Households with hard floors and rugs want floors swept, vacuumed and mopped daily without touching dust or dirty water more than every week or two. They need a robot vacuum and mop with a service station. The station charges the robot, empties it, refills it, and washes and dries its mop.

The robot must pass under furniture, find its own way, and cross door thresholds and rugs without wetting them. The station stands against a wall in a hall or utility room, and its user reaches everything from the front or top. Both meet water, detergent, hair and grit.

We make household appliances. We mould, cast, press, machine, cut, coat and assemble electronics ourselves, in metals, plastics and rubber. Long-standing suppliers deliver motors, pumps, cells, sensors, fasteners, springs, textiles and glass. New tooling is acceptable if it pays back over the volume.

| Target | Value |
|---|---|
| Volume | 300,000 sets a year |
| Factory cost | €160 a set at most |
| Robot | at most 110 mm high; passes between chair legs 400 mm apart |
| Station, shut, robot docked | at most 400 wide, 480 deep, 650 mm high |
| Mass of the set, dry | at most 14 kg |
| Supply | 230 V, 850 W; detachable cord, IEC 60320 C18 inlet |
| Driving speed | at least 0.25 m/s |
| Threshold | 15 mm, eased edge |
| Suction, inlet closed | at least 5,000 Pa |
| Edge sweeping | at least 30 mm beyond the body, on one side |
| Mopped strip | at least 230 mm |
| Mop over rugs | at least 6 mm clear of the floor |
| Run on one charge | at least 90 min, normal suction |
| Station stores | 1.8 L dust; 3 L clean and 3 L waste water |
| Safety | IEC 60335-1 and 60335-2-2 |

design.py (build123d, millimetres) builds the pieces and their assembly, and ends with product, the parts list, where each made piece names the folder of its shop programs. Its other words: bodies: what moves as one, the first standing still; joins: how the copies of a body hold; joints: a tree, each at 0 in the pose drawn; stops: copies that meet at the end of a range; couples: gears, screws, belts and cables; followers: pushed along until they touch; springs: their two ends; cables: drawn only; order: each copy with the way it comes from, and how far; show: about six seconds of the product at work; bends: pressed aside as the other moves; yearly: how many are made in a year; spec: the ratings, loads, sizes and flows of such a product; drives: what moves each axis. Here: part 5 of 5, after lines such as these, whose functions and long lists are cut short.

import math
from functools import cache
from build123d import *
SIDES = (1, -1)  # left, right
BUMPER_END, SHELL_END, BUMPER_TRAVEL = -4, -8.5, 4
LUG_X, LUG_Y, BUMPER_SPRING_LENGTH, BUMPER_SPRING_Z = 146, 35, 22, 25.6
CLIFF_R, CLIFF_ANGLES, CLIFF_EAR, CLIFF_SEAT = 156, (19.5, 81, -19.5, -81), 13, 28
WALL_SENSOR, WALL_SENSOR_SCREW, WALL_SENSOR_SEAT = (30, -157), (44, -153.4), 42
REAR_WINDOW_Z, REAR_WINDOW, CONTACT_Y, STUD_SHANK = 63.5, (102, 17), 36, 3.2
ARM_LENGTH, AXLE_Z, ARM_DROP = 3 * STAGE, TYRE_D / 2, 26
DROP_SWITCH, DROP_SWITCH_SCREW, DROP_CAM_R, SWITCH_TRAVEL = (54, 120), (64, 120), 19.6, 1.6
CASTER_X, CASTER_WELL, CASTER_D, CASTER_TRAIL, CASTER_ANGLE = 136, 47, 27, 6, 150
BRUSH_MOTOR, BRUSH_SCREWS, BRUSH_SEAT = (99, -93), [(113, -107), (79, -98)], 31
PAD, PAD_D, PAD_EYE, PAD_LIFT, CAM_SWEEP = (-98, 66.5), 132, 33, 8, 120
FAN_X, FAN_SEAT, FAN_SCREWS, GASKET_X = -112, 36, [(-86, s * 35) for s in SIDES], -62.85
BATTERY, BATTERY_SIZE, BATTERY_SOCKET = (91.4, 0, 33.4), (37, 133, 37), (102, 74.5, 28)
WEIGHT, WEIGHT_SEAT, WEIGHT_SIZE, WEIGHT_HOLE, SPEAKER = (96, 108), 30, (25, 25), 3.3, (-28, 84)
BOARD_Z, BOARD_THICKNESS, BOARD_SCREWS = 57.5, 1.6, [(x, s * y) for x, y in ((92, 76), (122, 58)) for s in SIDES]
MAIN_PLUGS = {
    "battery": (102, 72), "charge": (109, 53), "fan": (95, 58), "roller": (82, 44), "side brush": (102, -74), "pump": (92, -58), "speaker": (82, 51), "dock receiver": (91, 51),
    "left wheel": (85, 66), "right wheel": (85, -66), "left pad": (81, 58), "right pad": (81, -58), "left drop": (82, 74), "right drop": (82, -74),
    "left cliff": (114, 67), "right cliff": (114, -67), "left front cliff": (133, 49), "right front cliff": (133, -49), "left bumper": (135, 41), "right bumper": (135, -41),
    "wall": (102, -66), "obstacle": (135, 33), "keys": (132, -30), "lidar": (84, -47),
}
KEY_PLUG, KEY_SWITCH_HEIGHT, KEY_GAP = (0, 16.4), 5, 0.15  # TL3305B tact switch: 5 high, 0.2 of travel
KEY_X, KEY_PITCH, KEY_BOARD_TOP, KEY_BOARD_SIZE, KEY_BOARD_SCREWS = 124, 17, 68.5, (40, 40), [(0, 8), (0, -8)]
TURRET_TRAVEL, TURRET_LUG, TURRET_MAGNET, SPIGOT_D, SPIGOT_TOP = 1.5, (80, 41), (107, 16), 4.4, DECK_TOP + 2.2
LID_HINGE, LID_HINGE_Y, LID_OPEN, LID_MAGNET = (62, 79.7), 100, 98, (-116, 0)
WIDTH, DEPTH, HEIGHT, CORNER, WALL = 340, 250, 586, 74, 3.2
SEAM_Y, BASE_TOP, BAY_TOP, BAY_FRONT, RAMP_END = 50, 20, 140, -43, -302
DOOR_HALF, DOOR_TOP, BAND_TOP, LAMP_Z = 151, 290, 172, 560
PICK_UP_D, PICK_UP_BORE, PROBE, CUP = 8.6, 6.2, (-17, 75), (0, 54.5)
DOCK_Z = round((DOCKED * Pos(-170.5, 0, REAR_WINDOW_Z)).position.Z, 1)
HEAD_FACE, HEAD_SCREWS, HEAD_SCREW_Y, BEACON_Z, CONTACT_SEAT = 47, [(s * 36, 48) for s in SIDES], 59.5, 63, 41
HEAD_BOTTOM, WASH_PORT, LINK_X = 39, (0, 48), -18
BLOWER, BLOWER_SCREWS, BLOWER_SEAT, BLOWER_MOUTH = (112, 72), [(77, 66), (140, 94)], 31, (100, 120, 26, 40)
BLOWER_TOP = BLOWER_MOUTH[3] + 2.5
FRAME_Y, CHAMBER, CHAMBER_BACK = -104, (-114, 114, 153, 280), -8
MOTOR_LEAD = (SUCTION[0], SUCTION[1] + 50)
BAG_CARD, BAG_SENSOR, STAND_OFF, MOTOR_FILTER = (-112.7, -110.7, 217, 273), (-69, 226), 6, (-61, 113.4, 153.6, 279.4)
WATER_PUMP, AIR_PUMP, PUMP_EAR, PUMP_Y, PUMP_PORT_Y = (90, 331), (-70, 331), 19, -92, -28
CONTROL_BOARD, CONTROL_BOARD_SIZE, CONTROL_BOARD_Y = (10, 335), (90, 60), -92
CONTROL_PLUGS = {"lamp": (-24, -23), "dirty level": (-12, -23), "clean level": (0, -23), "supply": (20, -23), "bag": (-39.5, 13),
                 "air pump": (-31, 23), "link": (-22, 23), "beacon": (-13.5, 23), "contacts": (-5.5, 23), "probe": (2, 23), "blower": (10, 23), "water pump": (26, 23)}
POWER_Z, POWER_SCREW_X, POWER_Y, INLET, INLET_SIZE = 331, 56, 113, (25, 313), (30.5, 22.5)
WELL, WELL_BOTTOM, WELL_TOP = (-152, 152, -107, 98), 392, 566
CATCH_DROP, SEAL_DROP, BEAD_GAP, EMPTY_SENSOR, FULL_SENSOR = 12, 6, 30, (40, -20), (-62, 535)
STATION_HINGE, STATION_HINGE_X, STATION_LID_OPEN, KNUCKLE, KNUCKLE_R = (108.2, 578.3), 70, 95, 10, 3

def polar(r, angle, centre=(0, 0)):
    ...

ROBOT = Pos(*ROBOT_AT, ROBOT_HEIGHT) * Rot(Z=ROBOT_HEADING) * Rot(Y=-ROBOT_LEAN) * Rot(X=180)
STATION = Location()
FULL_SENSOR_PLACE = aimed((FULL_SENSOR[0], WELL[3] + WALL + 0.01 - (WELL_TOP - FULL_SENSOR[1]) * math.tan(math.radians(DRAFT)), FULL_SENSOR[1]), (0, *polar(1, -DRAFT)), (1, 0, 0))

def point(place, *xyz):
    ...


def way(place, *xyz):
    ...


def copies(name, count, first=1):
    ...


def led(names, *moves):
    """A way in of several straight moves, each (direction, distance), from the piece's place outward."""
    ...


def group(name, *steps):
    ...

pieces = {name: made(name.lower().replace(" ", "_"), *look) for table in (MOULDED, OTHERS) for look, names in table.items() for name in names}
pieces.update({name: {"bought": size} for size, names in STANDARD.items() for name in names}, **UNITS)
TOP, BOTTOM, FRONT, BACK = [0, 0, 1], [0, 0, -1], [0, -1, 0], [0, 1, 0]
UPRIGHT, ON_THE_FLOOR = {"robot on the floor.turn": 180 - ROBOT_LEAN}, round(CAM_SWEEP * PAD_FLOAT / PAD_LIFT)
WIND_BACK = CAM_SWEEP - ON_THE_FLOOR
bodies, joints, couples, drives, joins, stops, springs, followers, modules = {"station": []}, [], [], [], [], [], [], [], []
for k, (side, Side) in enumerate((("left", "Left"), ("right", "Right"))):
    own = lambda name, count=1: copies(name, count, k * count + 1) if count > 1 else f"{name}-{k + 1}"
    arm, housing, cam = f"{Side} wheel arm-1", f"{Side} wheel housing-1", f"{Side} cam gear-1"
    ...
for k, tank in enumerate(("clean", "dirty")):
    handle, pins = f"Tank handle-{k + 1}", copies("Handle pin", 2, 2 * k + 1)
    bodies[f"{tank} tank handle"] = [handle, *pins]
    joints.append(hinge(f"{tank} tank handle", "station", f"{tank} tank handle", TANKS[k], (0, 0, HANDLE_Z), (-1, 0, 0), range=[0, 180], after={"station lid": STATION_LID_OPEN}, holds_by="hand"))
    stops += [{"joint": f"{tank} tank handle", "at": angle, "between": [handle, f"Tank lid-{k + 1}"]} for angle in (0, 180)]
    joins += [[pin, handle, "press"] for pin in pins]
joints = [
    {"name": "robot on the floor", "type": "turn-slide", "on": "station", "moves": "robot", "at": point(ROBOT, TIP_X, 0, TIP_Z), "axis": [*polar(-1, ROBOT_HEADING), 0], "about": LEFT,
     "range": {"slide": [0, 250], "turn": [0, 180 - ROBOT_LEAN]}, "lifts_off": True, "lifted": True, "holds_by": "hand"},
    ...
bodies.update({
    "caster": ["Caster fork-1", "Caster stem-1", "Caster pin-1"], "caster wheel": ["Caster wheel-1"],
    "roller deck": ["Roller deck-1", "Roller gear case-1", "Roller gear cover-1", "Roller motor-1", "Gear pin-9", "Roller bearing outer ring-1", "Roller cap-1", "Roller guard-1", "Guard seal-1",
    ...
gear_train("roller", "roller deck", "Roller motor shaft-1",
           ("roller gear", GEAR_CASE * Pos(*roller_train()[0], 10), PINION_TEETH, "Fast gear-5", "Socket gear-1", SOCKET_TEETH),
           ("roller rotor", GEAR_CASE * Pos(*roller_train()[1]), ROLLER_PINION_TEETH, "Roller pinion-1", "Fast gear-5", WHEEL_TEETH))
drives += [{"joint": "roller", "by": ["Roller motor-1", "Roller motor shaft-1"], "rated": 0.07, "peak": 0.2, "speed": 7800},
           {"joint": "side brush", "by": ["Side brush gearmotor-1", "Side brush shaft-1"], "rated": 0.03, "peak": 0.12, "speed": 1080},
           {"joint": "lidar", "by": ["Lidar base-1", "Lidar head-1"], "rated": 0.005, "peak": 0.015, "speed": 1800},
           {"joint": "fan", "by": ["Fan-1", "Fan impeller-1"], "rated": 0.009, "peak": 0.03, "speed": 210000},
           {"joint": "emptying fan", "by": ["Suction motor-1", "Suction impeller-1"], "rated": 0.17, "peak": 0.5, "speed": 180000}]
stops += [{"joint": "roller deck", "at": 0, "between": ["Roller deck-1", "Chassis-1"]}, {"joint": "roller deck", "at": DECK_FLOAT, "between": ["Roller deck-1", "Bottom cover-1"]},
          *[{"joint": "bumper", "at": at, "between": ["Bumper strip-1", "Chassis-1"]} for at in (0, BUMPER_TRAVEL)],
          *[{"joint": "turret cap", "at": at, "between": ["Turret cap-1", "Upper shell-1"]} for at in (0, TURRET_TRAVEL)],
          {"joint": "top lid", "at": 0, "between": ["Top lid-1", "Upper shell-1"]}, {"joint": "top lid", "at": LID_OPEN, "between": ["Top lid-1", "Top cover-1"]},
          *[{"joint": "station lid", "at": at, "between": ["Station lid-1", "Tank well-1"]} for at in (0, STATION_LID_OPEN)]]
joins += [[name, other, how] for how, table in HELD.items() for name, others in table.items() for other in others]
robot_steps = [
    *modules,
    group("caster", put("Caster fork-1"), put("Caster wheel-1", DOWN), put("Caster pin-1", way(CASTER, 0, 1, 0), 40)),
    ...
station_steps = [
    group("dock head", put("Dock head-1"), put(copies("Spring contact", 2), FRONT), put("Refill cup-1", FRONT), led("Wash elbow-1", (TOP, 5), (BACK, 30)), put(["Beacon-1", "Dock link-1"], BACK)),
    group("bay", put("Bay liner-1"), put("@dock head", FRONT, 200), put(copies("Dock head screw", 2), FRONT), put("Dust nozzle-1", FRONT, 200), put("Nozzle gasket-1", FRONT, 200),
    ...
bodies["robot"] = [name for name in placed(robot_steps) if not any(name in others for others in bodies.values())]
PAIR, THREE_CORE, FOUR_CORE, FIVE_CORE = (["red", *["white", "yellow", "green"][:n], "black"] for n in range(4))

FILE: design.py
PUMP_CORES, SUPPLY_CORES, WHEEL_CORES = (PAIR + ["white", "yellow", "green", "blue"][:n] for n in (1, 2, 4))
BATTERY_CORES = THREE_CORE[::-1]  # its plug lies the other way round: return, thermistor, pack
FAN_CORES = ["red", "red", "black", "black", "white", "yellow"]
ZH_PITCH, PH_PITCH, XH_PITCH, VH_PITCH, FAN_OUT = 1.5, 2, 2.5, 3.96, 20


def cable(d, corners, place=STATION, body="station", first=None, colours=PAIR, pitch=PH_PITCH):
    """A bundle of cores, d across, along straight runs between corners and bent to a radius of three diameters. first: the body that it starts on.
    The cores end on a row of pins along x."""
    corners = [Vector(corner) for corner in corners]
    runs = [(b - a).normalized() for a, b in zip(corners, corners[1:])]
    radius, marks = 3.2 * d, [(corners[0], runs[0])]
    for corner, before, after in zip(corners[1:], runs, runs[1:]):
        turn, inward = math.radians(before.get_angle(after)), (after - before * before.dot(after)).normalized()
        start, steps = corner - before * radius * math.tan(turn / 2), math.ceil(turn / 0.55)
        for angle in (turn * k / steps for k in range(steps + 1)):
            marks.append((start + (before * math.sin(angle) + inward * (1 - math.cos(angle))) * radius, before * math.cos(angle) + inward * math.sin(angle)))
    marks.append((corners[-1], runs[-1]))
    marks = [mark for k, mark in enumerate(marks) if k in (0, len(marks) - 1) or min((mark[0] - marks[k - 1][0]).length, (mark[0] - corners[-1]).length) > 0.5]
    share = math.sin(math.pi / len(colours))
    core = d if len(colours) == 1 else math.floor(10 * d * share / (1 + share) + 0.01) / 10
    paths = []
    for n in range(len(colours)):
        aside, path = Plane((0, 0, 0), z_dir=runs[0]).x_dir.rotate(Axis((0, 0, 0), runs[0]), 360 * n / len(colours)), []
        for (_, last), (at, along) in zip([marks[0], *marks], marks):
            aside -= (last + along) * aside.dot(along) / (1 + last.dot(along))
            path.append((at + aside * (d - core) / 2, along))
        paths.append(path)
    paths.sort(key=lambda path: path[-1][0].X)
    for pin, path in enumerate(paths):
        spread = corners[-1] + Vector((pin - (len(paths) - 1) / 2) * pitch, 0, 0) - path[-1][0]
        for k, (at, along) in enumerate(path[1:], 1):
            t = max(0, 1 - (marks[k][0] - corners[-1]).length / FAN_OUT)
            path[k] = (at + spread * t * t * (3 - 2 * t), (along + spread * 6 * t * (1 - t) / FAN_OUT).normalized())
    return [{"d": core, "finish": f"{colour} rubber", "through": [[first if first and k == 0 else body, point(place, *at), way(place, *along)] for k, (at, along) in enumerate(path)]}
            for colour, path in zip(colours, paths)]


def pitch_of(plug):
    """Power and motors have JST XH and PH plugs, studs and bag sensor Molex Micro-Latch, of PH's pitch; all else has ZH."""
    return XH_PITCH if plug in ("supply", "contacts", "fan", "roller") else PH_PITCH if plug.endswith(("wheel", "pad", "brush", "pump", "blower", "charge", "bag")) else ZH_PITCH


def robot_lead(plug, d, corners, crest, shift=0, **more):
    """From its unit to a plug of the main board, which it enters from the height crest."""
    x, y = MAIN_PLUGS[plug]
    return cable(d, [*corners, (x + shift, y, crest), (x + shift, y, BOARD_Z + BOARD_THICKNESS)], ROBOT, "robot", pitch=pitch_of(plug), **more)


def station_lead(plug, d, corners, reach, shift=0, **more):
    x, z = CONTROL_BOARD[0] + CONTROL_PLUGS[plug][0] + shift, CONTROL_BOARD[1] - CONTROL_PLUGS[plug][1]
    return cable(d, [*corners, (x, CONTROL_BOARD_Y + reach, z), (x, CONTROL_BOARD_Y + BOARD_THICKNESS, z)], pitch=pitch_of(plug), **more)


def from_cliff_sensor(k, rise):
    return [(*polar(CLIFF_R, CLIFF_ANGLES[k]), z) for z in (CLIFF_SEAT + 4, rise)]


# Robot rails: 14.4 V, 5 A from the battery through an 8 A fuse and the main switch; 5 V, 3 A by the step-down converter, from battery or studs; 3.3 V, 0.8 A from that.
#   Wheel, pad and roller motors: a DRV8870 bridge each, limited to 0.85, 1.2 and 3 A; the wheel leads carry the encoders' four cores too. The roller has a 3 A plug and AWG 22 cores.
#   Side brush and dosing pump: an AO3400A switch each. The controller reads the current of wheels, pads and brushes, and stops what jams.
#   Fan, 2.8 A: its own driver, fed by two 3 A contacts and two AWG 24 cores a pole, with PWM and speed cores.
#   Lidar and obstacle module: 5 V and a serial line. Cliff, wall, bumper and turret sensors: 3.3 V and an input each. Dock receiver: 3.3 V and a two-way line.
#   Either key and either wheel-drop switch stops all drives; the power key also works the main switch. The studs feed the charger: 20 V in, 1.2 A and 16.8 V at most out.
# Station rails: 230 V, 4 A to the suction motor through the power unit's fuse and relay; 20 V, 2.25 A to the control board; 5 V and 3.3 V from that.
#   Pumps and blower: an AO3400A switch each. Contacts: a high-side switch, on only while the robot is sensed on them. Dock link: a two-way line, by which the robot orders each service.
#   Beacon and lamp: an output each. Level sensors, the sump's probe and the bag sensor: an input each.
# Lidar and keys have loops
leads = [
    cable(3.4, [(MAIN_PLUGS["battery"][0], y, z) for y, z in (BATTERY_SOCKET[1:], (86.5, BATTERY_SOCKET[2]), (94, 63), (MAIN_PLUGS["battery"][1], 63))], ROBOT, "robot", colours=BATTERY_CORES, pitch=VH_PITCH),
    *[robot_lead(f"{side} wheel", 2.5, [(ARM_LENGTH + 3, s * 104.2, AXLE_Z + 6.9), (68, s * 102.5, 68)], 73, first=f"{side} wheel arm", colours=WHEEL_CORES) for s, side in zip(SIDES, ("left", "right"))],
    robot_lead("roller", 3.2, [(53, 46, 59), (53, 30, 59)], 72.5, first="roller deck"),
    robot_lead("side brush", 1.6, [(*BRUSH_MOTOR, 55), (*BRUSH_MOTOR, 65)], 73),
    robot_lead("left pad", 2, [(-71.5, 120, 65), (-67, 120, 65), (30, 68, 64), (38, 40, 66), (70, 41, 66)], 71),
    robot_lead("right pad", 2, [(-71.5, -120, 65), (-51, -120, 65), (-36, -133, 72), (13, -140, 72)], 72),
    robot_lead("fan", 3.9, [(FAN_X, 18, 62.5), (FAN_X, 28, 62.5), (-98, 62, 71.5), (29, 72, 71.5), (40, 41, 71.5), (68, 41, 71.8), (80, 58, 71.8)], 71.8, colours=FAN_CORES),
    robot_lead("pump", 1.5, [(-139.5, -76, 36), (-139.5, -80, 36), (-81, -105, 46), (-21, -137, 69), (12, -145, 71), (59, -81, 68)], 72, -PH_PITCH / 2),  # on the first two pins of three
    robot_lead("lidar", 1.6, [(46, -47, 70), (35, -47, 70), (35, -96, 60), (70, -62, 62)], 71, colours=FOUR_CORE),
    robot_lead("keys", 1.8, [(x, y, KEY_BOARD_TOP + 2) for x, y in ((KEY_X, KEY_PLUG[1]), (KEY_X, 27), (101, 27), (101, -44), (122, -44))], KEY_BOARD_TOP + 2, colours=FIVE_CORE),
    robot_lead("obstacle", 1.6, [(153, 20, 56), (153, 20, 63)], 74, colours=FOUR_CORE),
    robot_lead("wall", 1.5, [(*WALL_SENSOR, 56), (*WALL_SENSOR, 68)], 71, colours=THREE_CORE),
    robot_lead("left drop", 1.5, [(52, DROP_SWITCH[1], 65), (52, DROP_SWITCH[1], 71), (77, 77, 71)], 69),
    robot_lead("right drop", 1.5, [(52, -DROP_SWITCH[1], 65), (52, -DROP_SWITCH[1], 71.5), (65, -90, 66)], 71),
    robot_lead("left front cliff", 1.5, from_cliff_sensor(0, 64), 76, colours=THREE_CORE),
    robot_lead("right front cliff", 1.5, from_cliff_sensor(2, 64), 76, colours=THREE_CORE),
    robot_lead("left cliff", 1.5, from_cliff_sensor(1, 71), 72, colours=THREE_CORE),
    robot_lead("right cliff", 1.5, [*from_cliff_sensor(3, 37), (42, -160, 41), (64, -153, 59)], 73, colours=THREE_CORE),
    *[robot_lead(f"{side} bumper", 1.5, [(132, s * LUG_Y, 32), (132, s * LUG_Y, 35), (151, s * 38, 69)], 71, colours=THREE_CORE) for s, side in zip(SIDES, ("left", "right"))],
    robot_lead("speaker", 1.5, [(-14.7, SPEAKER[1], 28.4), (-14.7, SPEAKER[1], 53), (10, 88, 63), (34, 62, 67.5), (38, 37, 67.5), (58, 36, 70), (74, 44, 71.5)], 70),
    robot_lead("dock receiver", 1.5, [(-164, -18, REAR_WINDOW_Z), (-160, -18, REAR_WINDOW_Z), (-124, 34, 66), (-102, 42, 60), (-52, 74, 55), (30, 72, 56), (31, 22, 58), (70, 21, 65), (90, 38, 66)], 69, colours=FOUR_CORE),
    robot_lead("charge", 1.4, [(-161, CONTACT_Y, REAR_WINDOW_Z), (-156, CONTACT_Y, REAR_WINDOW_Z), (-153, 34, 54), (-141, 28.5, 54), (-103, 39, 52), (-44, 76, 62), (18, 95, 57), (43, 21, 63)], 71, -1, colours=["red"]),
    robot_lead("charge", 1.4, [(-161, -CONTACT_Y, REAR_WINDOW_Z), (-153, -CONTACT_Y, REAR_WINDOW_Z), (-108, 32, 68), (-62, 66, 66), (-19, 92, 71), (110, 110, 68)], 70, 1, colours=["black"]),

    cable(3.6, [(MOTOR_LEAD[0], 41, MOTOR_LEAD[1]), (MOTOR_LEAD[0], POWER_Y + 2.5, MOTOR_LEAD[1]), (MOTOR_LEAD[0], POWER_Y + 2.5, POWER_Z - 35)], colours=["brown", "blue"], pitch=VH_PITCH),
    station_lead("supply", 3.2, [(0, POWER_Y - 26, 345), (0, 42, 345)], 30, colours=SUPPLY_CORES),
    station_lead("water pump", 2.4, [(76.5, -70, WATER_PUMP[1]), (68, -70, WATER_PUMP[1])], 16, colours=PUMP_CORES),
    station_lead("air pump", 2, [(-56.5, -70, AIR_PUMP[1]), (-40, -70, AIR_PUMP[1])], 14),
    station_lead("blower", 2, [(BLOWER[0], 97, BLOWER_TOP), (BLOWER[0], 97, 106), (60, 2, 284)], 12),
    station_lead("contacts", 1.6, [(CONTACT_Y, CONTACT_SEAT + 18, DOCK_Z), (CONTACT_Y, 72, DOCK_Z), (86, 50, 232)], 72, -XH_PITCH / 2, colours=["red"]),
    station_lead("contacts", 1.6, [(-CONTACT_Y, CONTACT_SEAT + 18, DOCK_Z), (-CONTACT_Y, 72, DOCK_Z), (-54, 64, 259), (8, -30, 298)], 13, XH_PITCH / 2, colours=["black"]),
    station_lead("beacon", 1.6, [(0, HEAD_FACE + 7, BEACON_Z), (0, 89, BEACON_Z), (-59, 98, 219)], 43, colours=THREE_CORE),
    station_lead("link", 1.6, [(LINK_X, HEAD_FACE + 7, DOCK_Z), (LINK_X, 80, DOCK_Z), (-60, 78, 190), (-60, 50, 290)], 30, colours=FOUR_CORE),

    station_lead("probe", 1.5, [(*PROBE, BASE_TOP + WALL + 7), (*PROBE, 45), (-66, 70, 150), (-66, 70, 300), (14, 30, 292)], 13),
    station_lead("bag", 1.5, [(BAG_SENSOR[0], CHAMBER_BACK + WALL + 4, BAG_SENSOR[1]), (BAG_SENSOR[0], 10, BAG_SENSOR[1]), (-60, 10, 300)], 11, colours=THREE_CORE),
    station_lead("lamp", 1.5, [(0, -120, LAMP_Z - 2.5), (0, -120, LAMP_Z - 6), (2, -110, 382), (-8, -76, 374)], 12, colours=THREE_CORE),
    station_lead("clean level", 1.5, [(*EMPTY_SENSOR, WELL_BOTTOM - 3), (*EMPTY_SENSOR, WELL_BOTTOM - 10)], 11, colours=THREE_CORE),
    station_lead("dirty level", 1.5, [point(FULL_SENSOR_PLACE, 0, 0, 3), (FULL_SENSOR[0], 112, FULL_SENSOR[1]), (-40, 108, WELL_BOTTOM - 10), (-40, -20, WELL_BOTTOM - 10)], 11, colours=THREE_CORE),
]
cables = [core for lead in leads for core in lead]

product = {
    "name": "Robot vacuum and mop with service station",
    "yearly": 300000,
    "pieces": pieces, "bodies": bodies, "joins": joins, "joints": joints, "stops": stops, "couples": couples, "drives": drives, "springs": springs, "followers": followers, "cables": cables,
    "bends": [[tuft, other] for tuft in copies("Brush tuft", 3) for other in ("Tyre-2", "Wheel hub-2", "Right wheel arm-1", "Arm cover-2", "Roller guard-1")]
    + [["Bellows-1", "Roller deck-1"]],
    "order": [*robot_steps, group("station", *station_steps), led("@station", (TOP, 3), ([1, 0, 0], 100))],
    "show": [
        {"move": {**UPRIGHT, "left wheel arm": ARM_DROP, "right wheel arm": ARM_DROP, "roller deck": 6, "caster swivel": 180 - CASTER_ANGLE,
                  "left pad lift": ON_THE_FLOOR, "right pad lift": -ON_THE_FLOOR}, "seconds": 1.3},
        {"move": {"robot on the floor.slide": 250, "left wheel": 410, "right wheel": -410, "caster wheel": 1060, "roller": 1440, "side brush": 720, "lidar": 1080, "fan": -1440,
                  "left pad": 720, "right pad": -720}, "seconds": 2.5, "steady": True},
        {"move": {"left pad lift": CAM_SWEEP, "right pad lift": -CAM_SWEEP, "left pad": 720 - WIND_BACK, "right pad": WIND_BACK - 720, "bumper": BUMPER_TRAVEL, "turret cap": TURRET_TRAVEL,
                  "station lid": STATION_LID_OPEN}, "seconds": 1},
        {"move": {"top lid": LID_OPEN, "clean tank handle": 90, "dirty tank handle": 90, "emptying fan": 720, "bumper": 0, "turret cap": 0}, "seconds": 1.2},
    ],
    # The mass is an estimate: robot 4.3 kg, dry station 8.2 kg.
    "spec": {"grams": 12500, "volts": 230, "watts": 850},
}
